Decorating contractors are asked for large colour pictures and patterns on the inside walls of lobbies, schools and showrooms. Painting them by hand takes days on a scaffold, and wallpaper shows its joints. We need a self-propelled robot that drives along a wall, stops, and puts the picture straight on to it, field by field.

Our buyer is an integrator who sets each machine up for one contractor's sites and sometimes fits a head of his own, so the working end must accept other tools. The colour must be dry to the touch when the robot moves on. It works indoors at 5 to 35 °C, over finished or boarded floors, in plaster dust and with people nearby. It reaches the room through double doors and by goods lift.

| Need | Target or limit |
|---|---|
| Number a year | 30 |
| Decorated and dried band | 0.8 to 2.7 m above floor, under ceilings from 3.3 m |
| Field from one standing place | at least 500 mm wide |
| Speed over the wall while decorating | at least 500 mm/s |
| Tool payload | 8 kg |
| Opening to pass | 1.5 m wide, 2.4 m high |
| Length in the lift | at most 1.5 m |
| Mass | at most 400 kg |
| Mean floor pressure, either side | at most 60 kPa |
| Thresholds | 20 mm |
| Travel speed | at least 0.4 m/s |
| Change in wall distance to follow | 80 mm |
| Push of the head on the wall | at most 120 N |
| Tilt before tipping, reaching highest | at least 5° |
| Working supply | 48 V, 1,500 W, 1.5 h without mains |
| Recharging | overnight, 230 V 10 A socket |
| Match between fields | 0.5 mm |
| Emergency stop | ISO 13850 |

**Design reasoning**

**What the wall and the doorway ask together**

The head must reach 2.7 m, yet the robot must pass a 2.4 m door. A fixed column is therefore out, and something has to extend. The weight hangs on the wall side, so tipping and floor load come next. I budget 300 kg. A first sum of the pieces comes nearer 344 kg, so I calculate with 350 kg until one is weighed.

**Ink that is dry when the robot leaves**

Spraying gives overspray and drying time. I choose a piezo inkjet head with UV ink and a 60 W LED lamp above it. The lamp's window is centred 55 mm above the nozzles and cures each strip on its way down. Four 2-litre tanks stay in the cabinet, so their 8.8 kg never rides on the mast.

**Tracks, and how they turn**

Wheels would put the load on small patches of a finished floor. Two rubber tracks, 160 mm wide and 554 mm between centres, each rest on three rollers over 390 mm. The wall-side track carries an estimated 76.5%: 0.765 × 350 × 9.81 / (0.39 × 0.16) = 42 kPa.

Pivoting is the hard case, because the light track has little grip. It can turn the robot with 0.235 × 554 = 130 mm times weight and friction. The heavy track resists with 0.765 × 130 = 100, where 130 mm is the mean distance of its rollers from the middle. If sprocket and idler touched the floor too, that distance would be 235 mm, the resistance 180, and the robot would not turn. Both therefore stand 5 mm higher than the rollers.

At a friction of 0.8 the light track slips at about 69 N m on its sprocket, so the pivot takes no more. A 750 W servo on a 50:1 gearbox gives 105 N m.

**Standing without jacks**

Jacks between the tracks would stand within the hull's 380 mm, narrower than the tracks, and add nothing sideways. Instead the rollers are widened to carry each track almost to its outer edge, 349 mm from the middle. The 30 kg battery lies on the side away from the wall. With the mast up and 8 kg on the tool, the centre of mass is an estimated 200 mm inside that edge and 1,100 mm high, which tips at about 10°. An inclinometer bars raising the mast beyond 3° and corrects the picture for a floor that isn't level.

**A mast of three stages**

With the mast down the nozzles reach 1.76 m, so 2.7 m takes 940 mm of lift. One moving stage would leave 440 mm of a 1,380 mm rail for its guide blocks, about 360 mm between their centres. Two moving stages travel 650 mm each with blocks 565 and 520 mm apart, and together reach 3.04 m. The uprights are 40 × 80 mm aluminium extrusions with milled rail seats, joined by dowelled 10 mm plates.

A 25 × 10 ball screw lifts the middle stage, and two leaf chains over sheaves draw the outer one up twice as far. A second screw would need its own motor on the moving stage. The middle stage weighs an estimated 350 N, and the outer one with carriage and payload 650 N, so the nut carries 350 + 2 × 650 = 1,650 N. The servo gives 2,500 N through a 2:1 belt. It could peak at 7,500 N, but an overrun would then press on the lower stop with 7,500 + 1,650 = 9,150 N. Bending and twist together would bring the plate that carries this stop to about 410 MPa, and its alloy yields at about 240. The driver is therefore set to give no more than the rated 2,500 N, which with the load makes 4,150 N and about 190 MPa. Each chain is rated at 16.7 kN, so either can carry the 650 N alone. If the drive belt breaks, a 4 N m brake on the screw holds the load's 1,650 × 0.010 / 2π = 2.6 N m.

**Fast up and down, slow across**

Printing runs vertically, at 600 mm/s. A screw of 10 mm lead would have to turn at 3,600 rev/min over 1.4 m, so this axis has a steel-corded toothed belt, 25 mm wide. The carriage with payload is estimated at 40 kg, or 390 N, against 470 N rated. If this belt breaks, nothing holds the carriage, and a hand can be under the head. Before release it needs a catch of its own that grips as soon as the belt breaks, with the power on or off. What trips it, and what it grips, have still to be worked out.

The cross slide only steps from strip to strip. A 16 × 10 screw moves it 600 mm at 100 mm/s with 360 N. Being level, it needs no brake.

**Meeting a wall that isn't where it should be**

A third slide moves the tool 100 mm toward or away from the wall, guided by two ultrasonic sensors, one above and one below the nozzles. Its drive can push with 700 N at its peak, too much for a wall or a hand. The nut therefore pushes the tool through two springs of 1.1 N/mm each. Preloaded by 22 mm, they give way at 48 N. After 20 mm more they press with 92 N. Two switches stop the robot once the tool has given way by about 1 mm. Ramps of 45° above and below the head turn what the scan meets into such a push. The scan stops too late for that: going down at 600 mm/s, even the rated 470 N takes 40 × 0.6² / (2 × (470 − 390)) = 90 mm. At the drive's peak of 1,400 N it would take 40 × 0.6² / (2 × (1,400 − 390)) = 7 mm, but the safety relay cuts the drive's torque at once. Before release it must be made to stop within the springs' 20 mm. A stop that brakes at the peak before the torque is cut, and begins within 15 ms of the switches' signal (1 + 9 + 7 = 17 mm), has still to be worked out.

The tool sits on a plate with four M6 screws, one round and one diamond pin, so another head goes back to the same place.

**Materials and making at thirty a year**

No piece justifies a mould or press tool.

- Hull: S235 plate and sheet, laser-cut and welded; 3 mm sides, 4 mm deck.
- Cabinet: 1.5 mm 5052 aluminium, cut and bent, welded over 30 mm tubes.
- Bearing blocks, chain anchors and belt clamp: 6061, milled.
- Saddle, table and cross plates: 6061, laser-cut, then drilled and reamed.
- Shafts, axles and sheaves: turned C45. Track rollers: turned nylon.
- Drip tray and light trap: sintered PA12, since both are awkward to bend.

Motors, rails, screws, belts, chains, drivers, ink pumps and tanks are bought.

**Power, stopping and the lines to the head**

A 48 V, 60 Ah battery holds 2.88 kWh. Two stop buttons, two bumper edges, two laser scanners and the tool's switches act on one two-channel safety relay. It drops two contactors in series, the brakes and the lamp.

Five leads and a sleeve of four ink tubes leave the cabinet in a chain of twelve 80 mm links. They hang in a loop to the outer stage. All but the scan motor's lead follow an energy chain to the carriage, and all but the cross motor's go on by another to the saddle.

**Building and servicing it**

1. Weld and coat the hull; fit drives, rollers and tracks.
2. Fit the bumpers and the battery; bolt on the cabinet, and add electrics and ink.
3. Bolt down the fixed mast with its screw. Run each stage on from above, then tighten its guide blocks from behind.
4. Run on the carriage; fit slides and head.
5. Hang doors and panels.

Tracks are tensioned from outside with everything in place. The battery slides out once its panel, its leads, one lip and two straps are off. Plugs and tubes at the head are reached through a hatch.

**Check against the brief**

| Target | Verdict |
|---|---|
| 30 a year | Met: no moulds or press tools |
| Band 0.8 to 2.7 m | Reach met: about 0.71 to 3.04 m; at 2.7 m the highest cable stands at about 3.15 m, under the 3.3 m ceiling. Fully raised, the mast would stand 3.44 m high and strike it; a lift limit set for each room has still to be worked out. Drying at full speed to be tested |
| Field 500 mm | Met: 600 mm |
| 500 mm/s | Met: 600 mm/s |
| Payload 8 kg | Met on drive force; mast sway to be tested |
| Opening 1.5 × 2.4 m | Met: 1.34 × 2.15 m, lead unplugged |
| Length 1.5 m | Met: 1.28 m over the safety edges |
| 400 kg | About 344 kg by a first sum; to be weighed |
| 60 kPa | 42 kPa by estimate; to be tested |
| Threshold 20 mm | 45 mm clear beneath; climbing to be tested |
| 0.4 m/s | Met: 0.54 m/s |
| Wall distance 80 mm | Only just: 100 mm less the 20 mm in which the tool gives way = 80 mm. The slide must be longer to keep off its end stops |
| Push 120 N | Not met yet: going down, the scan needs about 90 mm to stop. 92 N from the springs if it stops within the 20 mm; what the tool's inertia adds must be worked out, then tested |
| Tilt 5° | About 10° by estimate; to be tested |
| 48 V, 1,500 W, 1.5 h | Met on capacity when new: 2.88 / 1.5 = 1.9 h; at 5 °C and aged, to be tested |
| Recharging | Met: 60 Ah at 15 A, about 4 h; 58 V × 15 A = 870 W from a 2,300 W socket |
| Match 0.5 mm | Registration camera fitted; to be tested |
| ISO 13850 | To be tested |
| 5 to 35 °C, plaster dust | Not shown: the cabinet's vents need filters, which aren't in the model yet; its heat with them has to be worked out |

I accept some weak spots. The light track has only 130 against 100 in a pivot. Without jacks the mast will sway. That stays open: the sway must be worked out against the 0.5 mm match, and the uprights stiffened if it is too much. The top of the machine stands about 0.45 m above the highest row it prints, so a strip under the ceiling stays bare. The parking cap is screwed over the nozzles by hand. The model still lacks the carriage's catch, the scan's shorter stop, the longer slide toward the wall and the vents' filters.

design.py (build123d, millimetres) builds the pieces and their assembly, and ends with product, the parts list, where each made piece names the folder of its shop programs. Its other words: bodies: what moves as one, the first standing still; joins: how the copies of a body hold; joints: a tree, each at 0 in the pose drawn; stops: copies that meet at the end of a range; couples: gears, screws, belts and cables; rolls: how it runs on the floor; springs: their two ends; cables: drawn only; order: each copy with the way it comes from, and how far; show: about six seconds of the product at work; along: threaded on before the wire is fixed; yearly: how many are made in a year; spec: the ratings, loads, sizes and flows of such a product; drives: what moves each axis; tools: tool points with their payload. Part 1 of 7:

FILE: design.py
"""Mobile wall-decorating robot: a tracked base with a cabinet, a three-stage mast, and a carriage that scans a UV inkjet head over the wall.

x points to the wall, y along it, z up. Every piece is drawn with its axes parallel to these, turned pieces about z.
"""
import math
from contextlib import contextmanager

from build123d import *


def grid(u, v, at=(0, 0)):
    """The points u to either side and v above and below a centre."""
    return [(at[0] + a, at[1] + b) for a in sorted({-u, u}) for b in sorted({-v, v})]


def polar(r, angle):
    return r * math.cos(math.radians(angle)), r * math.sin(math.radians(angle))


def ring(d, count, start=0):
    """Evenly spaced points on a bolt circle."""
    return [polar(d / 2, start + 360 * k / count) for k in range(count)]


def moved(points, du, dv=0):
    return [(u + du, v + dv) for u, v in points]


def both(points):
    """The points and their mirror images across the middle."""
    return [(side * u, v) for side in (-1, 1) for u, v in points]


# ---------------------------------------------------------------- standard sizes
PITCH = {3: 0.5, 4: 0.7, 5: 0.8, 6: 1, 8: 1.25, 10: 1.5, 12: 1.75}
CLEAR = {3: 3.4, 4: 4.5, 5: 5.5, 6: 6.6, 8: 9, 10: 11, 12: 13.5}
CENTRE = [(0, 0)]
LEAD_IN = 0.5
CLINCH_HOLE, STUD_HOLE, PRESS = 5.4, 6.5, 0.02
BIG_BEARING, SMALL_BEARING = (20, 47, 14), (12, 28, 8)  # 6204 and 7204; 6001: bore, outside, width
RAIL_PITCH = 60
RAIL_20 = dict(w=20, h=17.5, floor=9, m=5, thread=6, top=30, block_w=44, block_l=78, holes=grid(16, 18))  # size 20 profile rail and square block
FLANGE_BLOCK = dict(w=63, t=10, length=52, holes=grid(26.5, 20))  # the size 20 flange block, screwed from below beside its rail
RAIL_15 = dict(w=15, h=15, floor=9.7, m=4, thread=5, top=28, block_w=34, block_l=62, holes=grid(13, 13))  # size 15 profile rail and square block
SHOULDER_W, SHOULDER_H = 3, 2  # what the mill leaves beside a rail's seat
COUNTERBORE = {3: (6.5, 5), 4: (8, 4.4), 5: (10, 5.4)}  # diameter and depth
DOWEL, SMALL_DOWEL = (6, 16), (4, 12)  # ISO 2338: pressed half way into one part, and a slip fit in the other
SERVO_80, SERVO_60, NEMA_23 = ring(90, 4, 45), ring(70, 4, 45), grid(23.57, 23.57)  # motor flanges
BUFFER_H, PAD_H = 25, 8  # rubber buffers 20 x 25 and 10 x 8

# ---------------------------------------------------------------- base
TRACK_X, TRACK_W, TRACK_T = 277, 160, 20
TRACK_PITCH, TRACK_LINKS, CORD_DEPTH = 56, 40, 7  # track 160 x 56 x 40; it keeps its pitch on its cords, which lie so far under the inner face
TEETH, TOOTH_H, SPROCKET_T = 12, 12, 15  # the teeth reach 5 past the cords
WHEEL_D = round(TEETH * TRACK_PITCH / math.pi - 2 * CORD_DEPTH)
END_RISE = 5  # idler and sprocket stand above the rollers, so that only 390 of each track scrubs in a turn
WHEEL_Y, WHEEL_Z = (TRACK_LINKS - TEETH) * TRACK_PITCH / 4, TRACK_T + WHEEL_D / 2 + END_RISE
WHEEL_W, ROLLER_D, RIB_X, RIB_W, RIB_H = 70, 100, 15, 10, 10
ROLLERS = [(y, TRACK_T + ROLLER_D / 2) for y in (-195, 0, 195)]
ROLLER_OUT, ROLLER_CUP = 37, 70  # the rollers carry the track out to its edge, which steadies the raised mast
IDLER, SPROCKET = (-WHEEL_Y, WHEEL_Z), (WHEEL_Y, WHEEL_Z)
HULL_X, HULL_Y, HULL_Z, HULL_BEVEL, SIDE_T, BELLY_T = 190, 500, 50, 25, 3, 1.2
DECK_Z, DECK_T = 355, 4
UNDER_DECK = DECK_Z - DECK_T
HATCH, HAND_HOLE, HAND_HOLES, TRAY_WINDOW = (230, 590), (230, 105), grid(0, 418, (-45, 0)), (-345, -202, -260, 260)
TRACK_PLATE_X, TRACK_PLATE_T = 352, 4
AXLE_L, AXLE_D, AXLE_SEAT = TRACK_PLATE_X - HULL_X, 26, TRACK_X - WHEEL_W / 2 - HULL_X
IDLER_SLOT = (-8, 55)  # drawn right back, the idler lets the track's ribs pass over rims and teeth: that takes 2231 of its 2240
TENSION_LUG, TENSION_Y, TENSION_OUT, TENSION_BOLT, AXLE_BLOCK = (22, 10, 30), -309, 11.5, 90, (30, 15)  # on the track plate's outer face
IDLER_NUT, NUT_TAIL, CAGE_L, AXLE_BORE = (15, 98, 36), 14, 100, CLEAR[10]
DRAW_X = HULL_X - SIDE_T - IDLER_NUT[0] / 2  # the bolt that draws the idler's nut, through the hull's front
SHAFT_D, SHAFT_X, HUB_X, HUB_L, HUB_PILOT, HUB_FLANGE = 30, 125, 247, 65, 50, 90
KEY_W, KEY_H, KEY_L, KEY_DEPTH, HUB_KEY_DEPTH, KEYS_X = 8, 7, 45, 4, 3.3, (152, 280)  # DIN 6885 A 8 x 7 x 45
HUB_KEY_W = 8.06  # 8 D10, so that the hub slides on
FLANGE_H, FLANGE_T, FLANGE_BOLTS = 40, 13, grid(58.5, 0)  # UCFL206
GEARBOX_BOLTS, SPROCKET_BOLTS = ring(110, 4, 45), ring(72, 6)
TUBE_Y, TUBE_S, TUBE_WALL, TUBE_L = 330, 40, 2, 2 * (TRACK_PLATE_X + TRACK_PLATE_T)
PAD_T, HANGER_T, HANGER_Z = 12, 6, (172, UNDER_DECK - TUBE_S / 2)
BUMPER_X, BUMPER_Y, BUMPER_FLAT, BUMPER_CORNER, BUMPER_Z, BUMPER_T, BUMPER_LIP = 390, 540, 350, 60, 230, 2, 35
LUG, LUG_Y, LUG_Z = (10, 24, 50), (60, 410), 316
LAMPS, LAMP_D, LAMP_HOLE = grid(283, 0, (0, 288)), 85, 60.5
BAR_Z, BAR_L, BAR_H, BAR_STUDS = 314, 400, 26, grid(212, 0)
EDGE, EDGE_Z, EDGE_LEAD_X = (680, 85, 35), 227, 240  # safety edge along the foot of each bumper: it gives 55 after it has switched, and the robot stops from full speed in 42
EDGE_RAIL, EDGE_BOLTS, BUMPER_FOOT = (14, 2.5, 2), [(x, 0) for x in (-300, -100, 100, 300)], 206  # its rail's height, floor and wall
DIFFUSER, LED_BOARD, BOARD_T, LED_GAP, BAR_PLUG_X = (440, 34, 3), (440, 24), 1.6, 18, 199
BATTERY, BATTERY_X, TRAY_T, STRAP_X, STRAP_Y = (200, 560, 200), -262, 2, (-312, -212), 302
STRAP_BOLTS = [(x, side * STRAP_Y) for x in STRAP_X for side in (-1, 1)]
LIP_H, LIP_L, LIP_BOLTS = 22, 400, grid(0, 150, (BATTERY_X - BATTERY[0] / 2 - 15, 0))
EARTH = {"inlet": (375, 652), "to plate": (315, 652), "to deck": (255, 652), "plate": (100, 735), "deck": (-138, -200)}  # the first three on the side frame
DECK_WAYS, DECK_HOLE, LEVEL_AT, PLUG_BOXES, LEVEL_HOLES = grid(225, 470), 20, (-205, -385), grid(0, 400, (165, 0)), grid(30, 0)  # cable ways, inclinometer and plugs of the lights

# ---------------------------------------------------------------- cabinet
SKIN = 1.5
CAB_LEFT, CAB_RIGHT, CAB_Y, CAB_TOP, CAB_R, WAIST = -410, 160, 500, 1590, 70, 650
BEVEL_X, BEVEL_Y, SKIRT_X = -370, 440, 320
RECESS_X, WING_Y = 25, 432
WHITE_X, WHITE_TOP, WHITE_R = 115, 1535, 45
DOOR_X, DOOR_Z, DOOR_W, DOOR_H, DOOR_GAP, DOOR_DEEP = -130.5, 1092.5, 412, 812, 2.5, 16
PIVOT, DOOR_SWING, LOCK_AT = (198, 9), 90, (-172.5, -7.5)  # from the middle of the door's face
STAY_R, STAY_W, STAY_T, STAY_Z, STAY_ANGLE, STAY_PIN, STAY_GAP = 45, 16, 3, 378, 153, 6, 2  # quadrant about the pivot, and where its screw stands
STRIP_Z, STRIP_H = 510, 71
POST_S, POST_WALL, POST_X, FOOT_T, FOOT_Y = 30, 2, (-354, 102), 5, 448
POST_Y, FRAME_TOP = CAB_Y - SKIN - POST_S / 2, CAB_TOP - SKIN - POST_S
FEET = [(x, side * FOOT_Y) for x in POST_X for side in (-1, 1)]
RAILS_X = (POST_X[0] + POST_S + 1, RECESS_X - SKIN - POST_S / 2)
HINGE_T, HINGE_PLAY, CAM_DEEP = 8, 0.5, 2 * SKIN + POST_S + 0.5
STUDS = [(x, z) for x in (-290, -120, 50) for z in (667, 1515)]
PANEL_Y, OPENING_Y, UPPER_OPENING, LOWER_OPENING, SILL_Y = 436, 405, (685, 1500), (380, 620), 325
JAMB_Y, HINGE_Y, HINGE_Z, HINGE_POST_Z = 300, 310, (790, 1430), (670, 1570)  # the operator panel swings beside a fixed strip that carries the switches
LEAF, LEAF_BOLTS, KNUCKLE_D, KNUCKLE_OUT, HEEL = (32, 60, 5), grid(0, 20, (20, 0)), 12, 8, 16  # friction hinge for a lay-on door: each leaf's width, length and thickness
PANEL_LOCK, KEEPER_L, PANEL_SWING, SOCKET_HOLE = (-375, 1040), 80, 90, 12
HATCH_SCREWS, INLET_CORNER, PANEL_NOTCH = both([(421, 400)]) + [(-421, 615), (349, 615)], (335, 560), (362, 583)  # the mains inlet's corner is part of the frame
SCREEN_AT, SCREEN, VESA = (-170, 1450), (370, 270, 30), grid(50, 25, (0, -40))
SWITCH_Y, MAINS_Z, ISOLATOR_Z, RESET_Z, BACK_OFF_Z, STOP_Z = 392, 601, 760, 1100, 1180, 1280  # all but the inlet
MAINS_AT, ISOLATOR_AT, RESET_AT, BACK_OFF_AT, STOP_AT = ((SWITCH_Y, z) for z in (MAINS_Z, ISOLATOR_Z, RESET_Z, BACK_OFF_Z, STOP_Z))
ISOLATOR, ISOLATOR_BOLTS, ISOLATOR_STUDS = (70, 6, 50, 40), grid(27, 27), grid(14, 0)  # its flange's side and thickness, its body's diameter and depth
REAR_STOP = (-130, 435)  # on the hood, over the rear door
FAN_AT, FAN_HOLES, PANEL_CLIPS = (170, 1130), grid(52.5, 52.5), [(220, 1385), (220, 1030)]
RIB_S, RIB_WALL, RIB_L, RIB_Y, RIB_Z = 20, 1.5, 620, -345, 690  # three tubes that stiffen the panel, from their lower front corner
CHAIN_WAY, CHAIN_FOOT_BOLTS = (-397, 1528), grid(18, 18, (0, -60))
HOSE_AT, HOSE_Z, SCREEN_WAY = (222, -455), 725, (-170, 1372)
WELL_X, WELL_Z = 198, 545  # the ledge steps down under the chain's trough, and leaves a hand 100 of room all round its end
BAR_T, RACK_T = 6, 2
PLATE_X, PLATE_T, PLATE_Y, PLATE_Z = RAILS_X[1] - POST_S / 2 - BAR_T, 4, (-150, 400), (710, 1480)
PLATE_SCREWS = [(y, z) for y in (-135, 385) for z in (730, 1095, 1460)]
ELECTRICS = {  # width, height, depth and places on the electrical plate
    "Servo driver": ((45, 165, 100), [(y, 1360) for y in (-85, -25, 35, 95, 155)]),
    "Stepper driver": ((35, 118, 76), [(215, 1360)]),
    "Motion controller": ((110, 160, 50), [(310, 1360)]),
    "Safety relay": ((45, 100, 115), [(-90, 1110)]),
    "Contactor": ((60, 80, 75), [(-25, 1110), (55, 1110)]),
    "Precharge resistor": ((30, 50, 16), [(55, 1214)]),
    "Fuse holder": ((30, 90, 50), [(125, 1110)]),
    "Converter": ((100, 160, 40), [(215, 1110)]),
    "Terminal block": ((50, 130, 50), [(320, 1110)]),
    "Mains breaker": ((36, 90, 70), [(125, 860)]),
    "Charger": ((180, 200, 75), [(-15, 860)]),
    "Print controller": ((150, 180, 45), [(250, 860)]),
    "Charge fuse": ((20, 60, 40), [(-118, 860)]),
    "Control fuses": ((30, 110, 40), [(352, 860)]),
}
EAR = 7
INK_AT, INK_TRAY, TANK_D, RACK_H = (-157, -315, WAIST + POST_S), (354, 280), 115, 110
TANKS, PUMPS = grid(63, 63, (-20, 0)), [(124, y) for y in (-93, -31, 31, 93)]
TRAY_SCREWS = [(x - INK_AT[0], y) for x in RAILS_X for y in (-100, 100)]
PUMP_HOLES, PUMP_H, FEED_VALVE_H = grid(0, 22), 62, 30

# ---------------------------------------------------------------- mast
SECTION, SECTION_WALL, SEAT_T, CROSS_T, MAST_Y = (80, 40), 2, 8, 10, 350
STAGE_GAP = RAIL_20["top"] + CROSS_T
FIXED_X, UPRIGHT_Y, OUTER_Y = 310, MAST_Y - SECTION[1] / 2, MAST_Y - SECTION[0] / 2
MIDDLE_X = FIXED_X + SECTION[0] + STAGE_GAP
OUTER_X = MIDDLE_X + (SECTION[0] + SECTION[1]) / 2 + STAGE_GAP
FIXED_BACK, MIDDLE_BACK, OUTER_BACK = FIXED_X - SECTION[0] / 2, MIDDLE_X - SECTION[0] / 2, OUTER_X - SECTION[1] / 2
SOLE_X, SOLE_T, SOLE_BOLTS = 125, 8, [(x, side * 270) for x in (150, 330) for side in (-1, 1)]
FIXED_Z, MIDDLE_Z, OUTER_Z = (DECK_Z + SOLE_T, 2080), (660, 2110), (700, 2150)
RAIL_L, SCAN_RAIL_L, FIXED_RAIL_Z, MIDDLE_RAIL_Z, OUTER_RAIL_Z = 1380, 1410, 1370, 1390, 1430
SEAT_RUN_OUT, SEAT_R = 12, 8  # how far a rail's seat is milled past its lower end, and the corner there
BRACE_T, BRACE_BOLTS, FOOT_COVER_Z = 4, (400, 470, 540, 610), (400, 630)
FIXED_PLATES = {"tail": (710, 80), "drive": (1485, 90), "tie": (2050, 50)}  # level and height
MIDDLE_PLATES = {"foot": (785, 130), "waist": (1350, 130), "tie": (2085, 50)}
OUTER_PLATES = {"foot": (830, 130), "waist": (1350, 130), "tie": (2110, 80)}
PLATE_EDGE, BLOCK_PLATE_Y = 11, 364
LIFT = (-5, 645)
SCREW_X, LIFT_LEAD, NUT_Z, NUT_H = 312, 10, 760, 50
HOUSING_H, HOUSING_Y, HOUSING_BOLTS, CAP_BOLTS, BUFFERS = 40, 50, grid(40, 0), grid(28, 28), grid(0, 36)
NUT_WAY = 41  # the lift nut's end runs into the bearing block as the upper buffers give
HOUSING_DOWELS, BRAKE_S, BRAKE_H = grid(20, 0), 76, 36
END_ROOM, SHIM_T = 3, 1  # how far the tail bearing may slide toward its block's floor; the shim behind the nut, as drawn
TAIL_Z, DRIVE_Z = NUT_Z + LIFT[0] - BUFFER_H, NUT_Z + NUT_H + LIFT[1] + BUFFER_H
NUT_HALF, NUT_BOLTS, NUT_25 = 47, grid(30, 14), ring(51, 4, 45)  # SFU2510 flange
BELT_PITCH, BELT_T, LIFT_TEETH, LIFT_MOTOR_Y, MOTOR_PLATE_T = 5, 2.4, (48, 24), 133.6, 8  # HTD 450-5M-15
MOTOR_Z = DRIVE_Z + HOUSING_H
LIFT_BELT_Z = MOTOR_Z + 24
CHAIN_Y, SHEAVE_Z, SHEAVE_D, SPIGOT_D = 245, 1990, 120, 16
LEAF_PITCH, LEAF_D, LEAF_W, LEAF_PIN, LEAF_END, CLEVIS_Z = 12.7, 10, 8, 4, 33, 18  # leaf chain AL422, and the pitches at each end that never reach the sheave
LEAF_LINKS = 137  # odd, for an inner link in each anchor bolt; the bolts are drawn seated, and their nuts let each out about 4 to set the two chains alike
ANCHOR_BOLTS, HOOK_BOLTS, ANCHOR_H, HOOK_H, HOOK_BUFFER = grid(0, 15), grid(16, 0), 50, 30, 66
TORSION_S, TORSION_WALL, TORSION_L, TORSION_BOLTS = 60, 3, 590, grid(275, 14)  # tubes that keep the ball screw and its nut square
DRIVE_BOLTS = moved(HOUSING_BOLTS, 0, DRIVE_Z + HOUSING_H / 2 - FIXED_PLATES["drive"][0]) + both(moved(ANCHOR_BOLTS, CHAIN_Y))
GUARD_POST, LIFT_GUARD_POSTS, SCAN_GUARD_POSTS = 36, [(0, 52), (0, 86)], [(0, 34), (0, 54)]
GRIP_PITCH, GRIP_H, GRIP_BOLTS = 17, 22, grid(57, 0)  # six-way cord grips
GRIP_WAYS, TAIL_GRIP, WAIST_GRIP = [(k - 2.5) * GRIP_PITCH for k in range(6)], 175, (-30, 1470)
COVER_X, COVER_TOP, CAP_X, CAP_Z, CHEEK_X, CHEEK_T = 120, 1885, 205, (1830, 2017), 324, 3
KEYHOLE, COVER_SLOT, CHEEK_SCREW, CHEEK_SLOT = (195, 1824), (236, 1745), (290, 1932), (1896, 1978)
LINK_X, LINK_Z, LINK_PITCH, LINK_H, LINK_W = 272, 1472, 80, 60, 56
LINK_TURNS, LINKS_IN_VIEW = (0, 0, 0, 0, 30, 40, 55, 55, 0, 0, 0, 0), 6  # 960 of chain; the full lift takes 616 and a half turn of 284
TROUGH_Z, TROUGH, ARMS_Z, ARM_T, ARM_GAP, ARM_SEAT = (658, 1630), (64, 22, 3), (950, 1590), 5, 10, 13
TROUGH_X, CHAIN_END_BOLTS, ARM_BOLTS = LINK_X + LINK_H / 2 + 1, grid(0, 20, (0, 1590)), grid(0, 14)
LASER_Z, LASER_BOLTS, SWITCH_Z, SWITCH_BOLTS = 703, (674, 689), 891, grid(0, 15)
LASER_T, LASER_OUT, LASER_HOLES, JUNCTION_Z, JUNCTION_BOLTS = 3, 28, grid(28, 0), 1730, grid(0, 58)
LASER_H, WINDOW_X, WINDOW_H = 55, 12, 32  # the scanner's case, and its dark window on top
HOOK_Z = MIDDLE_PLATES["foot"][0] + TORSION_S / 2 - LIFT[0] + BUFFER_H + HOOK_H / 2
FLAG_X, FLAG_BOLTS = MIDDLE_X + 33, (868, 886)
LOOM_Z, LOOM_HOLE = (1700, 1730, 1760), 22  # cable ways through the middle uprights

# ---------------------------------------------------------------- carriage: z from midway between the beams, y from the middle of the saddle
SCAN, CROSS, GAP = (-690, 410), (-5, 595), (-20, 80)
CARRIAGE_Z, SADDLE_Y = 1570, -295
SCAN_X, SCAN_Y, SCAN_Z, SCAN_TEETH, SCAN_BELT_W = 538, -100, (720, 2100), 30, 25  # HTD 5M
MOUNT_Y, MOUNT_T, GEARHEAD_BOLTS, SCAN_BUFFER_X = 18, 15, ring(70, 4, 45), 569
MOUNT_BOLTS, IDLER_BOLTS, CLAMP_Z, CLAMP_BOLTS, JAW_T = (780, 830, 878), (2068, 2098), (-40, 45), grid(19.5, 22), 8
CHEEKS_Y, JACK_X, JACK_Z, JACK_BOLTS = [SCAN_Y + side * (MOUNT_Y + MOUNT_T / 2) for side in (-1, 1)], 8, 2134, grid(0, 12)
FOOT_BOLTS = [(CHEEKS_Y[1], z) for z in MOUNT_BOLTS] + [(CHEEKS_Y[0], z) for z in MOUNT_BOLTS[1:]]
SCAN_CHAIN = dict(h=30, w=52, r=75, pitch=40, links=23)  # energy chains: outside height and width, bend radius
CROSS_CHAIN = dict(h=26, w=36, r=48, pitch=30, links=16)
SCAN_CHAIN_X, SCAN_CHAIN_Z, CHAIN_BOLTS = 549, (1440, 1690), grid(24, 0)  # its fixed and its moving end
SCAN_CHAIN_Y = (WAIST_GRIP[0], WAIST_GRIP[0] + 2 * SCAN_CHAIN["r"])
RUNNER_X = OUTER_X + SECTION[1] / 2 + RAIL_20["top"]
BEAM_X, BEAM, BEAM_Z, RUNNER_Z, RUNNER_W = RUNNER_X + CROSS_T, (20, 830, 50), 130, 70, 60  # the screws of the runners' blocks lie open between the beams
BEAM_BOLTS, END_BOLTS, END_DOWELS = grid(18, 142), [(10, side * BEAM_Z + dz) for side in (-1, 1) for dz in (-13, 13)], grid(0, BEAM_Z, (10, 0))
END_T, END_W, CROSS_X, CROSS_Z, CROSS_LEAD, CROSS_RAIL_L, CROSS_BUFFER = 20, 50, 25, 68, 10, 820, (36, 111)  # x from the back of the beams
BELL_L, BELL_BOLTS, BELL_DOWELS, NUT_16, HOLDER_BOLTS = 60, grid(17, 22), grid(0, 24), ring(38, 4, 45), grid(12, 22)  # SFU1610 flange
CHAIN_TRAY, TRAY_Y, TRAY_BOLTS, SCAN_END_Z = (42, 12, 2), (-378, 60), [(10, y) for y in (-365, 33, 47)], 12
CROSS_CHAIN_X, CROSS_CHAIN_Y, END_BRACKET_BOLTS = 22.5, (-5, -30), grid(0, 22, (15, 0))  # its fixed end on the carriage and its moving end on the saddle
TRAY_Z = BEAM[2] / 2 - BEAM_Z
CROSS_CHAIN_Z = [TRAY_Z + CHAIN_TRAY[2] + CROSS_CHAIN["h"] / 2 + k * CROSS_CHAIN["r"] for k in (0, 2)]
SADDLE_X, SADDLE_W, SADDLE_Z = BEAM_X + BEAM[0] + RAIL_15["top"], 90, (-330, 170)
SADDLE_BLOCKS, SADDLE_WAYS, FRONT_X = grid(59, BEAM_Z), grid(45, 0, (0, -167)), SADDLE_X + CROSS_T
SHELF_Z, SHELF_L, SHELF_BOLTS, SHELF_DOWELS, GAP_RAIL_Y, GAP_RAIL_X, GAP_RAIL_L = -308, 181, grid(72, 0), grid(38, 0), 55, 92, 170  # x from the saddle's front
GAP_Z, GAP_LEAD, GAP_NUT_X, GAP_NUT_L, GAP_BLOCK_X, NUT_12 = -290, 4, 58, 27, 62, grid(14, 8)  # SFU1204 flange
GIVE, RODS, ROD, ROD_BORE = 20, grid(29, 0, (0, 3)), (6, 60), 6.2  # what meets the head pushes the table back so far from its nut, along two ISO 7379 shoulder screws
SPRING, POCKET_D, POCKET = dict(wire=1.2, outer=11, active_coils=20, free_length=75), 12, 20  # the two springs on them give way at 48 N, and press 92 N at the end
SPRING_BLOCK_X, SPRING_BLOCK_L, EARS_Y, EARS_Z = GAP_NUT_X + GAP_NUT_L + GIVE, 25, 36.5, -5  # z from the screw
SPRING_X = (GAP_NUT_X + GAP_NUT_L - POCKET, GAP_NUT_X + ROD[1])
TRIP, TRIP_X, TRIP_BOLT = (20, 8), GAP_NUT_X - 1, -14  # two switches under the table, which are on while they see the nut's holder
TABLE_Z, TABLE_S, TABLE_X = SHELF_Z + CROSS_T + RAIL_15["top"], 160, PAD_H - GAP[0]
TOOL_BOLTS, TOOL_PINS, SPRING_BOLTS = grid(35, 45, (105, 0)), grid(30, 0, (100, 0)), grid(0, 15, (90, 0))  # from the table's back edge
TRIP_BOLTS = [(TRIP_X + TRIP_BOLT - TABLE_X, y) for y, _ in RODS]
STOP_BOLTS, STOP_T, PADS_Y, GAP_SWITCH = grid(GAP_RAIL_Y, 0), 5, 45, (66, TABLE_Z + CROSS_T / 2)
HEAD_X, HEAD_Z, HEAD_T, HOLDER_Z, HOLDER_BEVEL, NOZZLES_OUT = 202, 26, 12, (-20, 52), 3, 10.5  # z from the top of the tool plate
HEAD_BOLTS, HEAD_PINS, CAP_SCREWS, DAMPERS_Y, RIBBONS_Y = [(-32, -12), (32, -12), (32, 12)], grid(39, 0), grid(27, 0), (-18, -6, 6, 18), (-34, 34)
HOLDER_FEET, HOLDER_DOWELS = [(y, -CROSS_T / 2) for y in (-58, -22, 22, 58)], grid(40, 0, (0, -CROSS_T / 2))
UV_X, UV_Z, UV_BOLTS, DRIVER_X, DRIVER_H, DRIVER_BOLTS = (134, 204), (70, 92), [(148, 61), (172, 61)], (4, 58), 56, [(17, 49), (44, 49)]
UV_WINDOW, BAFFLE_BOLTS, BAFFLE_GROOVES = (-70, 70, UV_Z[0] + 4, UV_Z[1] - 4), grid(75, 0, (0, sum(UV_Z) / 2)), (57, 62, 67)
RAMPS_Z = (-30, 90)  # from here the tool's front slopes back at 45 degrees, so that what the scan meets pushes it away from the wall
DRIP_Z, DRIP_WALL, DRIP_BOLTS = -29, 2, grid(0, 31, (184, 0))
SNOUT_H, SNOUT_BOLTS, LIGHT_T = 94, (24, 136), 1.5
SNOUT_WAY = 62  # half the notch in its roof: this clears the ink tubes and, with the gap slide at home, the lines through the saddle's slots
HOOD_L, HOOD_Z, HOOD_BOLTS, CLIP_AT = 174, (-137, 175), (-80, 62), (71, 160)
HEAD_COVER, COVER_Z, COVER_POST = (176, 264), 30, 25
COVER_OPENING, COVER_SCREWS = (120, 220), grid(68, 100)  # hatch in the head housing's front
SONAR_Z, SONAR_HOLE = (0, -390), 18.3  # one sensor above the nozzles and one below, so that the scan sees ahead both ways
CAMERA_WAY, LEAD_HOLE = (40, 10), 16
ENTRY_Y, ENTRY_Z, ENTRY_T, ENTRY_BOLTS = 56, (-12, -2, 9, 21), 6, [(75, -22), (75, 33)]  # cables through the saddle
CAMERA_AT, CAMERA, CAMERA_BOLTS, CAMERA_FEET, LENS_L, LENS_SCREWS = (131, -40), (112, 60, 105), grid(25, 0), grid(20, 0, (0, -64)), 34, grid(0, 28, (8, 0))
HEAD_BOARD, BOARD_Z, BOARD_HOLES, STANDOFF_H = (110, 90), 122, grid(35, 39), 12
PLUGS = {  # on the head board
    "supply": (-12, -28), "lamp": (-36, -28), "data": (12, -28), "driver": (30, -28), "pump": (48, 8), "camera": (48, -6), "home": (48, -20),
    "valves": [(-48, -6), (-48, 7)], "sonars": grid(48, 0, (0, 23)), "tanks": [(x, 29) for x in (-24, -8, 8, 24)],
}
SUB_Z, SUB_BOLTS, SUB_TANKS, SUB_WAY = -88, grid(38, 0, (0, -62)), [(100, y) for y in (-57, -19, 19, 57)], (20, 62, -46, 46)
APRON_T, APRON_SPINE, APRON_L, APRON_BOLTS = 4, (-14, 36), 200, [(-5, z) for z in (-318, -270, -215, -156)] + [(42, -303), (142, -303)]
BRACKET_X, BRACKET_T, BRACKET_TOP, BRACKET_BOLTS = -53, 4, [(-53, -347), (57, -347)], [(-53, -525), (-53, -430), (24, -372)]
VALVES, VALVE_BOLTS, GUARD, GUARD_T = [(42, 76), (142, 76)], [(-12, -10), (12, -10), (0, 14)], (76, -266, -66), 4
BOX_X, BOX_Z, BOTTLE_AT, VACUUM_AT = (-60, 115), (-615, -338), (-5, 0), (75, 0)
BOTTLE_BOLTS, TRAP_AT, TRAP_BOLTS, CAP_AT, CAP_T, DRAIN_WAY = grid(0, 52), (72, -60), grid(27, 0), (70, -402), 14, (0, -425)


# ================================================================ features
WAYS = {"+x": (1, 0, 0), "-x": (-1, 0, 0), "+y": (0, 1, 0), "-y": (0, -1, 0), "+z": (0, 0, 1), "-z": (0, 0, -1)}
SUB = Mode.SUBTRACT
ALONG_Y, LYING = Rot(-90, 0, 0), Rot(0, -90, 0)


def spot(axis, along, u, v):
    """The point that lies so far along an axis, with its other two coordinates in their usual order."""
    return {"x": (along, u, v), "y": (u, along, v), "z": (u, v, along)}[axis[-1]]


def seats(way, along, points):
    """Places on a face, their z pointing out of it."""
    return [Plane(spot(way, along, *p), x_dir=(0, 1, 0) if way[1] == "x" else (1, 0, 0), z_dir=WAYS[way]).location for p in points]


def outline(corners):
    """A face from its corners, (u, v) or (u, v, radius)."""
    points, path = [Vector(c[0], c[1]) for c in corners], []
    for k, corner in enumerate(corners):
        here, radius = points[k], corner[2] if len(corner) > 2 else 0
        back, on = (points[k - 1] - here).normalized(), (points[(k + 1) % len(points)] - here).normalized()
        half = math.radians(back.get_angle(on)) / 2
        reach = radius / math.tan(half)
        path.append((here + back * reach, here + (back + on).normalized() * (radius / math.sin(half) - radius), here + on * reach) if radius else (here,))
    edges = []
    for bend, following in zip(path, path[1:] + path[:1]):
        edges += [Edge.make_three_point_arc(*bend)] if len(bend) == 3 else []
        edges += [Edge.make_line(bend[-1], following[0])] if (bend[-1] - following[0]).length > 1e-6 else []
    return Face(Wire(edges))


def oblong(u0, u1, v0, v1, radius=0):
    return outline([(u0, v0, radius), (u1, v0, radius), (u1, v1, radius), (u0, v1, radius)])


def folded(line, t):
    """The section of a bent sheet that lies to the left of a line. Bends have an inner radius of t, or a corner's third number."""
    points = [Vector(p[0], p[1]) for p in line]
    ways = [(b - a).normalized() for a, b in zip(points, points[1:])]
    near, far = [], []
    for k, point in enumerate(points):
        a, b = ways[max(k - 1, 0)], ways[min(k, len(ways) - 1)]
        across = point + Vector(-a.Y - b.Y, a.X + b.X) * (t / (1 + a.dot(b)))
        inner, turn = line[k][2] if len(line[k]) > 2 else t, a.cross(b).Z
        radii = (0, 0) if abs(turn) < 1e-9 else (inner + t, inner) if turn > 0 else (inner, inner + t)
        near.append((point.X, point.Y, radii[0]))
        far.append((across.X, across.Y, radii[1]))
    return outline(near + far[::-1])


def prism(axis, start, end, *faces, mode=Mode.ADD):
    """Extrudes sketched faces along an axis."""
    plane = {"x": Plane.YZ.offset(start), "y": Plane.XZ.offset(-start), "z": Plane.XY.offset(start)}[axis]
    extrude([plane * face for face in faces], amount=end - start, dir=WAYS["+" + axis], mode=mode)


def block(x0, x1, y0, y1, z0, z1, mode=Mode.ADD):
    with Locations((x0, y0, z0)):
        Box(x1 - x0, y1 - y0, z1 - z0, align=Align.MIN, mode=mode)


def pegs(axis, d, points, start, end, mode=Mode.ADD):
    with Locations(*seats("+" + axis, (start + end) / 2, points)):
        Cylinder(d / 2, abs(end - start), mode=mode)


def holes(axis, d, points, start, end):
    pegs(axis, d, points, start, end, SUB)


def turned(profile, mode=Mode.ADD):
    """Revolves a profile of (radius, z) about z."""
    revolve(Plane.XZ * outline(profile), Axis.Z, mode=mode)


def sink(profile, way, points, face):
    """Cuts a revolved hole of (radius, depth) into a face at each point."""
    tool = Solid.revolve(Plane.XZ * outline([(0, 0), *((r, -depth) for r, depth in profile), (0, -profile[-1][1])]), 360, Axis.Z)
    add([place * tool for place in seats(way, face, points)], mode=SUB)


def tapped(way, m, points, face, depth):
    """Blind threads; the core is drilled three pitches deeper."""
    core, floor = round(m - PITCH[m], 1) / 2, depth + 3 * PITCH[m]
    sink([(m / 2, 0), (m / 2, depth), (core, depth), (core, floor), (0.01, floor + 0.6 * core)], way, points, face)


def countersunk(way, m, points, face, through):
    """Holes for ISO 10642 screws."""
    sink([(1.12 * m, 0), (CLEAR[m] / 2, 1.12 * m - CLEAR[m] / 2), (CLEAR[m] / 2, through)], way, points, face)


def counterbored(way, m, points, face, through):
    """Holes for ISO 4762 screws."""
    d, depth = COUNTERBORE[m]
    sink([(d / 2, 0), (d / 2, depth), (CLEAR[m] / 2, depth), (CLEAR[m] / 2, through)], way, points, face)


def dowelled(way, dowel, points, face):
    """Blind reamed holes that keep their dowels."""
    r, depth = (dowel[0] - PRESS) / 2, dowel[1] / 2 + 2
    sink([(r, 0), (r, depth), (0.01, depth + 0.6 * r)], way, points, face)


def bored(way, steps, points, face):
    """A stepped bore of (diameter, depth), with a lead-in at its mouth."""
    profile, top = [(steps[0][0] / 2 + LEAD_IN, 0)], LEAD_IN
    for d, depth in steps:
        profile, top = profile + [(d / 2, top), (d / 2, depth)], depth
    sink(profile, way, points, face)


def slots(points, length, width, upright=False):
    """Faces of round-ended slots."""
    u, v = (width / 2, length / 2) if upright else (length / 2, width / 2)
    return [oblong(a - u, a + u, b - v, b + v, width / 2) for a, b in points]


def hexagon(flats):
    return outline(ring(flats / math.cos(math.pi / 6), 6))


def rail_holes(length, middle=0):
    count = int((length - 30) // RAIL_PITCH) + 1
    return [middle + (k - (count - 1) / 2) * RAIL_PITCH for k in range(count)]


def pulley_r(teeth):
    """Outside radius of an HTD 5M pulley."""
    return round(teeth * BELT_PITCH / (2 * math.pi) - 0.57, 1)


# ================================================================ base
def axle_holes():
    """What the hull side and the track plate share: roller axles, the idler's slot and the flange bearing."""
    with BuildSketch() as sketch:
        with Locations(*ROLLERS):
            Circle(CLEAR[10] / 2)
        with Locations(*moved(FLANGE_BOLTS, *SPROCKET)):
            Circle(CLEAR[12] / 2)
        with Locations(*moved([IDLER], sum(IDLER_SLOT) / 2)):
            SlotCenterToCenter(IDLER_SLOT[1] - IDLER_SLOT[0], CLEAR[10])
    return sketch.sketch


def make_hull_side():
    shaft_way = 44
    with BuildPart() as part:
        with BuildSketch(Plane.YZ):
            low = [(HULL_Y - HULL_BEVEL, HULL_Z), (HULL_Y, HULL_Z + HULL_BEVEL), (HULL_Y, UNDER_DECK)]
            add(outline(low + [(-y, z) for y, z in low[::-1]]))
            with Locations(*grid(TUBE_Y, 0, (0, UNDER_DECK))):
                Rectangle(TUBE_S + 0.4, 2 * TUBE_S, mode=SUB)
            add(axle_holes(), mode=SUB)
        extrude(amount=SIDE_T)
        holes("x", shaft_way, [SPROCKET], 0, SIDE_T)
        holes("x", CLEAR[8], moved(GEARBOX_BOLTS, *SPROCKET), 0, SIDE_T)
    return part.part


def make_belly():
    end = [(HULL_Y - HULL_BEVEL, HULL_Z), (HULL_Y, HULL_Z + HULL_BEVEL), (HULL_Y, UNDER_DECK)]
    with BuildPart() as part:
        with BuildSketch(Plane.YZ):
            add(folded([(-y, z) for y, z in end[::-1]] + end, BELLY_T))
        extrude(amount=HULL_X - SIDE_T, both=True)
        holes("z", 8, grid(0, 300), HULL_Z, HULL_Z + BELLY_T)  # drains
        holes("y", CLEAR[8], grid(DRAW_X, 0, (0, WHEEL_Z)), -HULL_Y, BELLY_T - HULL_Y)
    return part.part


def make_deck():
    inset = BUMPER_T + 0.3
    corner = [(BUMPER_X - inset, BUMPER_Y - BUMPER_CORNER - 1, 3), (BUMPER_FLAT - 1.5, BUMPER_Y - inset, 3)]
    half = corner + [(-x, y, r) for x, y, r in corner[::-1]]
    with BuildPart() as part:
        with BuildSketch():
            add(outline(half + [(-x, -y, r) for x, y, r in half]))
            RectangleRounded(*HATCH, 20, mode=SUB)
            with Locations(*HAND_HOLES):
                RectangleRounded(*HAND_HOLE, 20, mode=SUB)  # to the plugs of the lights
            add(oblong(*TRAY_WINDOW, 20), mode=SUB)  # closed by the battery tray
        extrude(amount=DECK_T)
        holes("z", CLEAR[12], SOLE_BOLTS, 0, DECK_T)
        holes("z", CLEAR[10], FEET, 0, DECK_T)
        holes("z", DECK_HOLE, DECK_WAYS, 0, DECK_T)
        holes("z", CLEAR[6], STRAP_BOLTS + LIP_BOLTS, 0, DECK_T)
        holes("z", 4, [p for at in (LEVEL_AT, *PLUG_BOXES) for p in moved(LEVEL_HOLES, *at)] + [EARTH["deck"]], 0, DECK_T)
    return part.part


def square_tube(side, wall, length):
    with BuildPart() as part:
        with BuildSketch():
            RectangleRounded(side, side, 2 * wall)
            RectangleRounded(side - 2 * wall, side - 2 * wall, wall, mode=SUB)
        extrude(amount=length)
    return part.part


def make_cross_tube():
    return square_tube(TUBE_S, TUBE_WALL, TUBE_L)


def deck_pad(m):
    with BuildPart() as part:
        with BuildSketch():
            RectangleRounded(TUBE_S, TUBE_S, 2 * TUBE_WALL)
        extrude(amount=PAD_T)
        holes("z", m, CENTRE, 0, PAD_T)
    return part.part


def make_mast_pad():
    return deck_pad(12)


def make_weld_pad():
    return deck_pad(10)


def make_hanger():
    """Hangs a track plate from a cross tube, so that the axles are borne at both ends."""
    with BuildPart() as part:
        with BuildSketch(Plane.YZ):
            add(oblong(-TUBE_S / 2, TUBE_S / 2, HANGER_Z[0] - 18, HANGER_Z[1] + 18, 8))
        extrude(amount=HANGER_T / 2, both=True)
        holes("x", CLEAR[10], levels(HANGER_Z, 0), -HANGER_T, HANGER_T)
    return part.part


def make_bumper_lug():
    t, w, h = LUG
    with BuildPart() as part:
        with BuildSketch(Plane.YZ):
            add(outline([(-w / 2, 0), (-w / 2, -h, 6), (w / 2, -h, 6), (w / 2, 0)]))
        extrude(amount=t)
        holes("x", 6, [(0, LUG_Z - UNDER_DECK)], 0, t)
    return part.part


def lug_plate(d, at):
    """Stands on x = 0, with a hole along y."""
    out, t, h = TENSION_LUG
    with BuildPart() as part:
        with BuildSketch(Plane.XZ):
            add(outline([(0, -h / 2), (out, -h / 2, 6), (out, h / 2, 6), (0, h / 2)]))
        extrude(amount=t / 2, both=True)
        holes("y", d, [(at, 0)], -t / 2, t / 2)
    return part.part


def make_tension_lug():
    return lug_plate(8, TENSION_OUT)


def make_draw_lug():
    """Behind the belly's front, it leads the pull of the draw bolt into the hull side."""
    return lug_plate(CLEAR[8], IDLER_NUT[0] / 2)


def make_axle_block():
    """Under the head of the idler's bolt; the tension bolt pushes on its side."""
    side, t = AXLE_BLOCK
    with BuildPart() as part:
        with BuildSketch():
            RectangleRounded(side, side, 3)
        extrude(amount=t)
        holes("z", CLEAR[10], CENTRE, 0, t)
    return part.part


def make_idler_nut():
    """The idler's bolt goes into its tail, and the draw bolt through its nose into the window."""
    t, length, h = IDLER_NUT
    nose = NUT_TAIL - length
    with BuildPart() as part:
        with BuildSketch(Plane.YZ):
            add(oblong(nose, NUT_TAIL, -h / 2, h / 2, 3))
            add(oblong(nose + t, -10.5, -8, 8, 3), mode=SUB)
        extrude(amount=t / 2, both=True)
        holes("x", 10, CENTRE, -t / 2, t / 2)
        holes("y", 8, CENTRE, nose, nose + t)
    return part.part


def make_nut_cage():
    """Keeps the idler's nut behind its slot, so that the track is tensioned from outside."""
    deep, half = IDLER_NUT[0] + 2 * BELLY_T + 0.5, IDLER_NUT[2] / 2 + BELLY_T + 0.5
    with BuildPart() as part:
        with BuildSketch(Plane.YZ):
            add(folded([(half, 0), (half, deep), (-half, deep), (-half, 0)], BELLY_T))
        extrude(amount=CAGE_L / 2, both=True)
    return part.part


def make_track_plate():
    height = 160
    with BuildPart() as part:
        with BuildSketch(Plane.YZ):
            with Locations((20, WHEEL_Z)):
                SlotOverall(2 * WHEEL_Y + 125, height)
            with Locations(*grid(80, 0, (0, 132)), *grid(228, 0, (0, 132))):
                RectangleRounded(128, 80, 25, mode=SUB)
            add(axle_holes(), mode=SUB)
        extrude(amount=TRACK_PLATE_T)
        holes("x", CLEAR[10], grid(TUBE_Y, 0, (0, HANGER_Z[0])), 0, TRACK_PLATE_T)
    return part.part


def make_axle():
    r, seat = AXLE_D / 2, BIG_BEARING[0] / 2 - 0.005
    with BuildPart() as part:
        turned([(0, 0), (r - LEAD_IN, 0), (r, LEAD_IN), (r, AXLE_SEAT), (seat, AXLE_SEAT), (seat, AXLE_L - 1), (seat - 1, AXLE_L), (0, AXLE_L)])
        holes("z", AXLE_BORE, CENTRE, 0, AXLE_L)
    return part.part


def make_axle_sleeve():
    r, bore, length = AXLE_D / 2, BIG_BEARING[0] / 2 + 0.1, AXLE_L - AXLE_SEAT - WHEEL_W - 0.3  # end play for the nylon to swell
    with BuildPart() as part:
        turned([(bore, 0), (r, 0), (r, length - LEAD_IN), (r - LEAD_IN, length), (bore + LEAD_IN, length), (bore, length - LEAD_IN)])
    return part.part


def wheel(d, wider=0):
    """A nylon wheel with two grooves for the track's ribs and a bearing seat in each side; a cup may widen it outward."""
    r, half, floor, groove = d / 2, WHEEL_W / 2, d / 2 - RIB_H - 2, RIB_W / 2 + 1
    rib = [(r, RIB_X - groove), (floor, RIB_X - groove), (floor, RIB_X + groove), (r, RIB_X + groove)]
    inner, outer = (rib + [(r, end - 2), (r - 2, end), (0, end)] for end in (half, half + wider))
    with BuildPart() as part:
        turned([(a, -z) for a, z in inner[::-1]] + outer)
        if wider:
            bored("+z", [(ROLLER_CUP, wider)], CENTRE, half + wider)
        for way, face in (("+z", half), ("-z", -half)):
            bored(way, [(BIG_BEARING[1] - 0.1, BIG_BEARING[2]), (40, half)], CENTRE, face)
    return part.part


def make_roller():
    return wheel(ROLLER_D, ROLLER_OUT)


def make_idler():
    with BuildPart() as part:
        add(wheel(WHEEL_D))
        holes("z", 25, ring(125, 10), -WHEEL_W / 2, WHEEL_W / 2)
    return part.part


def make_sprocket():
    r = WHEEL_D / 2
    with BuildPart() as part:
        with BuildSketch():
            Circle(r)
            with PolarLocations(0, TEETH):
                add(outline([(r - 4, -10), (r + TOOTH_H, -5.5, 2), (r + TOOTH_H, 5.5, 2), (r - 4, 10)]))
            with PolarLocations(66, 6, 30):
                Circle(21, mode=SUB)
            Circle(HUB_PILOT / 2 + 0.15, mode=SUB)
        extrude(amount=SPROCKET_T)
        holes("z", CLEAR[8], SPROCKET_BOLTS, 0, SPROCKET_T)
    return part.part


def make_sprocket_hub():
    r, flange, seat = HUB_PILOT / 2, HUB_FLANGE / 2, TRACK_X - SPROCKET_T / 2 - HUB_X
    with BuildPart() as part:
        turned([(0, 0), (r - 1, 0), (r, 1), (r, seat - 12), (flange, seat - 12), (flange, seat), (r, seat), (r, HUB_L - 1), (r - 1, HUB_L), (0, HUB_L)])
        bored("+z", [(SHAFT_D, HUB_L)], CENTRE, HUB_L)
        block(0, SHAFT_D / 2 + HUB_KEY_DEPTH, -HUB_KEY_W / 2, HUB_KEY_W / 2, 0, HUB_L, SUB)  # DIN 6885 keyway
        holes("z", 8, SPROCKET_BOLTS, seat - 12, seat)
    return part.part


def make_drive_shaft():
    r, length, collar = SHAFT_D / 2 - 0.005, TRACK_PLATE_X - 2 - SHAFT_X, (HULL_X + FLANGE_H - SHAFT_X, HUB_X - SHAFT_X)
    with BuildPart() as part:
        turned([(0, 0), (r - 1, 0), (r, 1), (r, collar[0]), (r + 3, collar[0]), (r + 3, collar[1]), (r, collar[1]), (r, length - 1), (r - 1, length), (0, length)])
        prism("x", SHAFT_D / 2 - KEY_DEPTH, SHAFT_D / 2, *slots([(0, x - SHAFT_X) for x in KEYS_X], KEY_L, KEY_W, True), mode=SUB)
    return part.part


def make_bumper():
    side = [(BUMPER_FLAT, -BUMPER_Y), (BUMPER_X, BUMPER_CORNER - BUMPER_Y), (BUMPER_X, -1)]
    with BuildPart() as part:
        with BuildSketch(Plane.XY.offset(BUMPER_Z)):
            add(folded([(-x, y) for x, y in side[::-1]] + side, BUMPER_T))
        extrude(amount=DECK_Z - BUMPER_Z)
        prism("x", 6 - BUMPER_FLAT, BUMPER_FLAT - 6, folded([(-BUMPER_Y, DECK_Z), (-BUMPER_Y, BUMPER_FOOT), (BUMPER_LIP - BUMPER_Y, BUMPER_FOOT)], BUMPER_T))  # its lip backs the safety edge
        prism("y", -BUMPER_Y, BUMPER_T - BUMPER_Y, oblong(-BAR_L / 2, BAR_L / 2, BAR_Z - BAR_H / 2, BAR_Z + BAR_H / 2, 6), mode=SUB)
        holes("y", LAMP_HOLE, LAMPS, -BUMPER_Y, BUMPER_T - BUMPER_Y)
        holes("y", 6, [(EDGE_LEAD_X, EDGE_Z)], -BUMPER_Y, BUMPER_T - BUMPER_Y)
        holes("y", CLEAR[5], moved(EDGE_BOLTS, 0, EDGE_Z), -BUMPER_Y, BUMPER_T - BUMPER_Y)
        holes("x", CLEAR[6], [(-y, LUG_Z) for y in LUG_Y], -BUMPER_X, BUMPER_X)
    return part.part

def make_diffuser():
    with BuildPart() as part:
        with BuildSketch():
            RectangleRounded(*DIFFUSER[:2], 3)
        extrude(amount=DIFFUSER[2])
        holes("z", STUD_HOLE, BAR_STUDS, 0, DIFFUSER[2])
    return part.part


def make_light_board():
    with BuildPart() as part:
        with BuildSketch():
            Rectangle(*LED_BOARD)
        extrude(amount=BOARD_T)
        holes("z", 4.3, BAR_STUDS, 0, BOARD_T)
    return part.part


def make_battery_tray():
    half = BATTERY[0] / 2
    with BuildPart() as part:
        with BuildSketch(Plane.XZ):
            add(folded([(-half, 0), (half + 2 * TRAY_T, 0), (half + 2 * TRAY_T, LIP_H)], TRAY_T))
        extrude(amount=STRAP_Y + 14, both=True)
        holes("z", CLEAR[6], moved(STRAP_BOLTS, -BATTERY_X), 0, TRAY_T)
    return part.part


def make_battery_lip():
    """With it and the straps off, the battery slides straight out."""
    face = BATTERY_X - BATTERY[0] / 2 - 0.5
    with BuildPart() as part:
        with BuildSketch(Plane.XZ):
            add(folded([(face - 24, 0), (face, 0), (face, LIP_H)], TRAY_T))
        extrude(amount=LIP_L / 2, both=True)
        holes("z", CLEAR[6], LIP_BOLTS, 0, TRAY_T)
    return part.part


def make_battery_strap():
    side = [(BATTERY[1] / 2 + 0.5, BATTERY[2]), (BATTERY[1] / 2 + 0.5, 0), (STRAP_Y + 14, 0)]
    with BuildPart() as part:
        with BuildSketch(Plane.YZ):
            add(folded([(-y, z) for y, z in side[::-1]] + side, TRAY_T))
        extrude(amount=15, both=True)
        holes("z", CLEAR[6], grid(0, STRAP_Y), 0, TRAY_T)
    return part.part


# ================================================================ cabinet
def hinge_bolts(side):
    """The screws of the operator panel's hinges: +1 on the frame, -1 on the panel."""
    return [(HINGE_Y + side * u, z + v) for z in HINGE_Z for u, v in LEAF_BOLTS]


def make_post():
    return square_tube(POST_S, POST_WALL, FRAME_TOP - DECK_Z - FOOT_T)


def make_cross_rail():
    return square_tube(POST_S, POST_WALL, POST_X[1] - POST_X[0] - POST_S)


def make_top_rail():
    return square_tube(POST_S, POST_WALL, 2 * POST_Y + POST_S)


def make_hinge_post():
    """Backs the side frame's fixed strip: the hinges, and the stop button against a blow of the hand. The hinges' nuts bear inside its near wall."""
    (low, high), half = HINGE_POST_Z, POST_S / 2
    bolts = [(0, z - low) for _, z in hinge_bolts(1)]
    with BuildPart() as part:
        add(square_tube(POST_S, POST_WALL, high - low))
        holes("x", CLEAR[4], bolts, -half, POST_WALL - half)
        holes("x", SOCKET_HOLE, bolts, half - POST_WALL, half)
    return part.part


def make_lock_keeper():
    return square_tube(POST_S, POST_WALL, KEEPER_L)


def make_tray_rail():
    with BuildPart() as part:
        add(make_top_rail())
        holes("y", 3.3, [(0, POST_Y + POST_S / 2 + INK_AT[1] + y) for _, y in TRAY_SCREWS[:2]], -POST_S / 2, 0)
    return part.part


def make_post_foot():
    with BuildPart() as part:
        with BuildSketch():
            add(oblong(-POST_S / 2, POST_S / 2, -POST_S / 2, POST_Y - FOOT_Y + 16, 3))
        extrude(amount=FOOT_T)
        holes("z", CLEAR[10], [(0, POST_Y - FOOT_Y)], 0, FOOT_T)
        holes("z", 6, CENTRE, 0, FOOT_T)  # vents the post
    return part.part


def make_plate_bar():
    with BuildPart() as part:
        with BuildSketch(Plane.YZ):
            add(oblong(-12, 12, WAIST + 5, FRAME_TOP + 20, 2))
        extrude(amount=BAR_T)
        holes("x", 6, [(0, z) for _, z in PLATE_SCREWS[:3]], 0, BAR_T)
    return part.part


def make_door_lug():
    reach = POST_X[1] - POST_S / 2 - DOOR_X - PIVOT[0]
    with BuildPart() as part:
        with BuildSketch():
            add(outline([(reach, -5), (reach, 8), (-7, 8, 4), (-7, -5, 4)]))
        extrude(amount=HINGE_T)
        holes("z", 4, CENTRE, 0, HINGE_T)
    return part.part


def make_stay_lug():
    """From the door's pivot; it reaches from the post to the screw of the stay."""
    (x, y), post = polar(STAY_R, STAY_ANGLE), POST_X[1] - POST_S / 2 - DOOR_X - PIVOT[0]
    with BuildPart() as part:
        with BuildSketch():
            add(outline([(post, y - 7), (post, y + 7), (x - 7, y + 7, 5), (x - 7, y - 7, 5)]))
        extrude(amount=HINGE_T)
        holes("z", 5, [(x, y)], 0, HINGE_T)
    return part.part


def make_door_stay():
    """From the door's pivot. The end of its slot stops the door, and a friction washer holds it."""
    end, skin, slot = STAY_ANGLE - DOOR_SWING, SKIN - PIVOT[1], STAY_PIN + 0.4
    first = end + math.degrees(0.2 / STAY_R)
    with BuildPart() as part:
        with BuildSketch():
            SlotArc(Edge.make_circle(STAY_R, start_angle=end - 3, end_angle=178), STAY_W + 2)
            add(outline([(-STAY_R - 40, skin), (8 - STAY_R, skin), (8 - STAY_R, 5), (-STAY_R - 6, 16), (-STAY_R - 40, skin + 6, 3)]))
            add(oblong(-2 * STAY_R, 0, skin - 10, skin), mode=SUB)
            SlotArc(Edge.make_circle(STAY_R, start_angle=first, end_angle=STAY_ANGLE + 3), slot, mode=SUB)
        extrude(amount=STAY_T)
    return part.part


def end_line(right, out=0):
    """The plan of a cabinet end: its bevel and its face, or a skin that lies so far outside them."""
    slope = math.atan2(CAB_Y - BEVEL_Y, BEVEL_X - CAB_LEFT)
    return [(CAB_LEFT - out * math.sin(slope), -BEVEL_Y - out * math.cos(slope)), (BEVEL_X - out * math.tan(slope / 2), -CAB_Y - out), (right, -CAB_Y - out)]


def door_opening():
    w, h = DOOR_W / 2 + DOOR_GAP, DOOR_H / 2 + DOOR_GAP
    return oblong(DOOR_X - w, DOOR_X + w, DOOR_Z - h, DOOR_Z + h, 2)


def shoulder(right, top, radius):
    """What a round top corner takes away."""
    return oblong(right - radius, right + 1, top - radius, top + 1) - Face(Wire.make_circle(radius, Plane((right - radius, top - radius))))


def make_front_panel():
    with BuildPart() as part:
        with BuildSketch(Plane.XY.offset(WAIST)):
            add(folded(end_line(CAB_RIGHT), SKIN))
        extrude(amount=CAB_TOP - WAIST)
        prism("y", -CAB_Y, SKIN - CAB_Y, door_opening(), *shoulder(CAB_RIGHT, CAB_TOP, CAB_R).faces(), mode=SUB)
        holes("y", STUD_HOLE, STUDS, -CAB_Y, SKIN - CAB_Y)
    return part.part


def make_rear_panel():
    with BuildPart() as part:
        add(make_front_panel())
        mirror(about=Plane.XZ, mode=Mode.REPLACE)
    return part.part


def skirt_sheet():
    with BuildPart() as part:
        with BuildSketch(Plane.XY.offset(DECK_Z)):
            add(folded(end_line(SKIRT_X) + [(SKIRT_X, -MAST_Y - 3)], SKIN))
        extrude(amount=WAIST - DECK_Z)
    return part.part


def make_front_skirt():
    with BuildPart() as part:
        add(skirt_sheet())
        prism("y", -CAB_Y, 0, oblong(WELL_X, SKIRT_X + 9, WELL_Z, WAIST + 9, SKIN), mode=SUB)
    return part.part


def make_rear_skirt():
    with BuildPart() as part:
        add(skirt_sheet())
        mirror(about=Plane.XZ, mode=Mode.REPLACE)
    return part.part


def make_hood():
    inside = CAB_Y - SKIN
    with BuildPart() as part:
        with BuildSketch(Plane.XZ):
            add(folded([(CAB_RIGHT, WAIST), (CAB_RIGHT, CAB_TOP, CAB_R - SKIN), (CAB_LEFT + SKIN, CAB_TOP)], SKIN))
        extrude(amount=inside, both=True)
        prism("z", WAIST, CAB_TOP, oblong(CAB_RIGHT - CAB_R - 4, CAB_RIGHT + 9, -WING_Y, WING_Y, 2), mode=SUB)
        for side in (-1, 1):
            prism("z", CAB_TOP - SKIN, CAB_TOP, outline([(CAB_LEFT, side * (BEVEL_Y - 2.8)), (BEVEL_X + 1.9, side * CAB_Y), (CAB_LEFT, side * CAB_Y)]), mode=SUB)
        holes("x", 30, [(HOSE_AT[1], HOSE_Z)], CAB_RIGHT - SKIN, CAB_RIGHT)
        holes("z", 22.3, [REAR_STOP], CAB_TOP - SKIN, CAB_TOP)
    return part.part
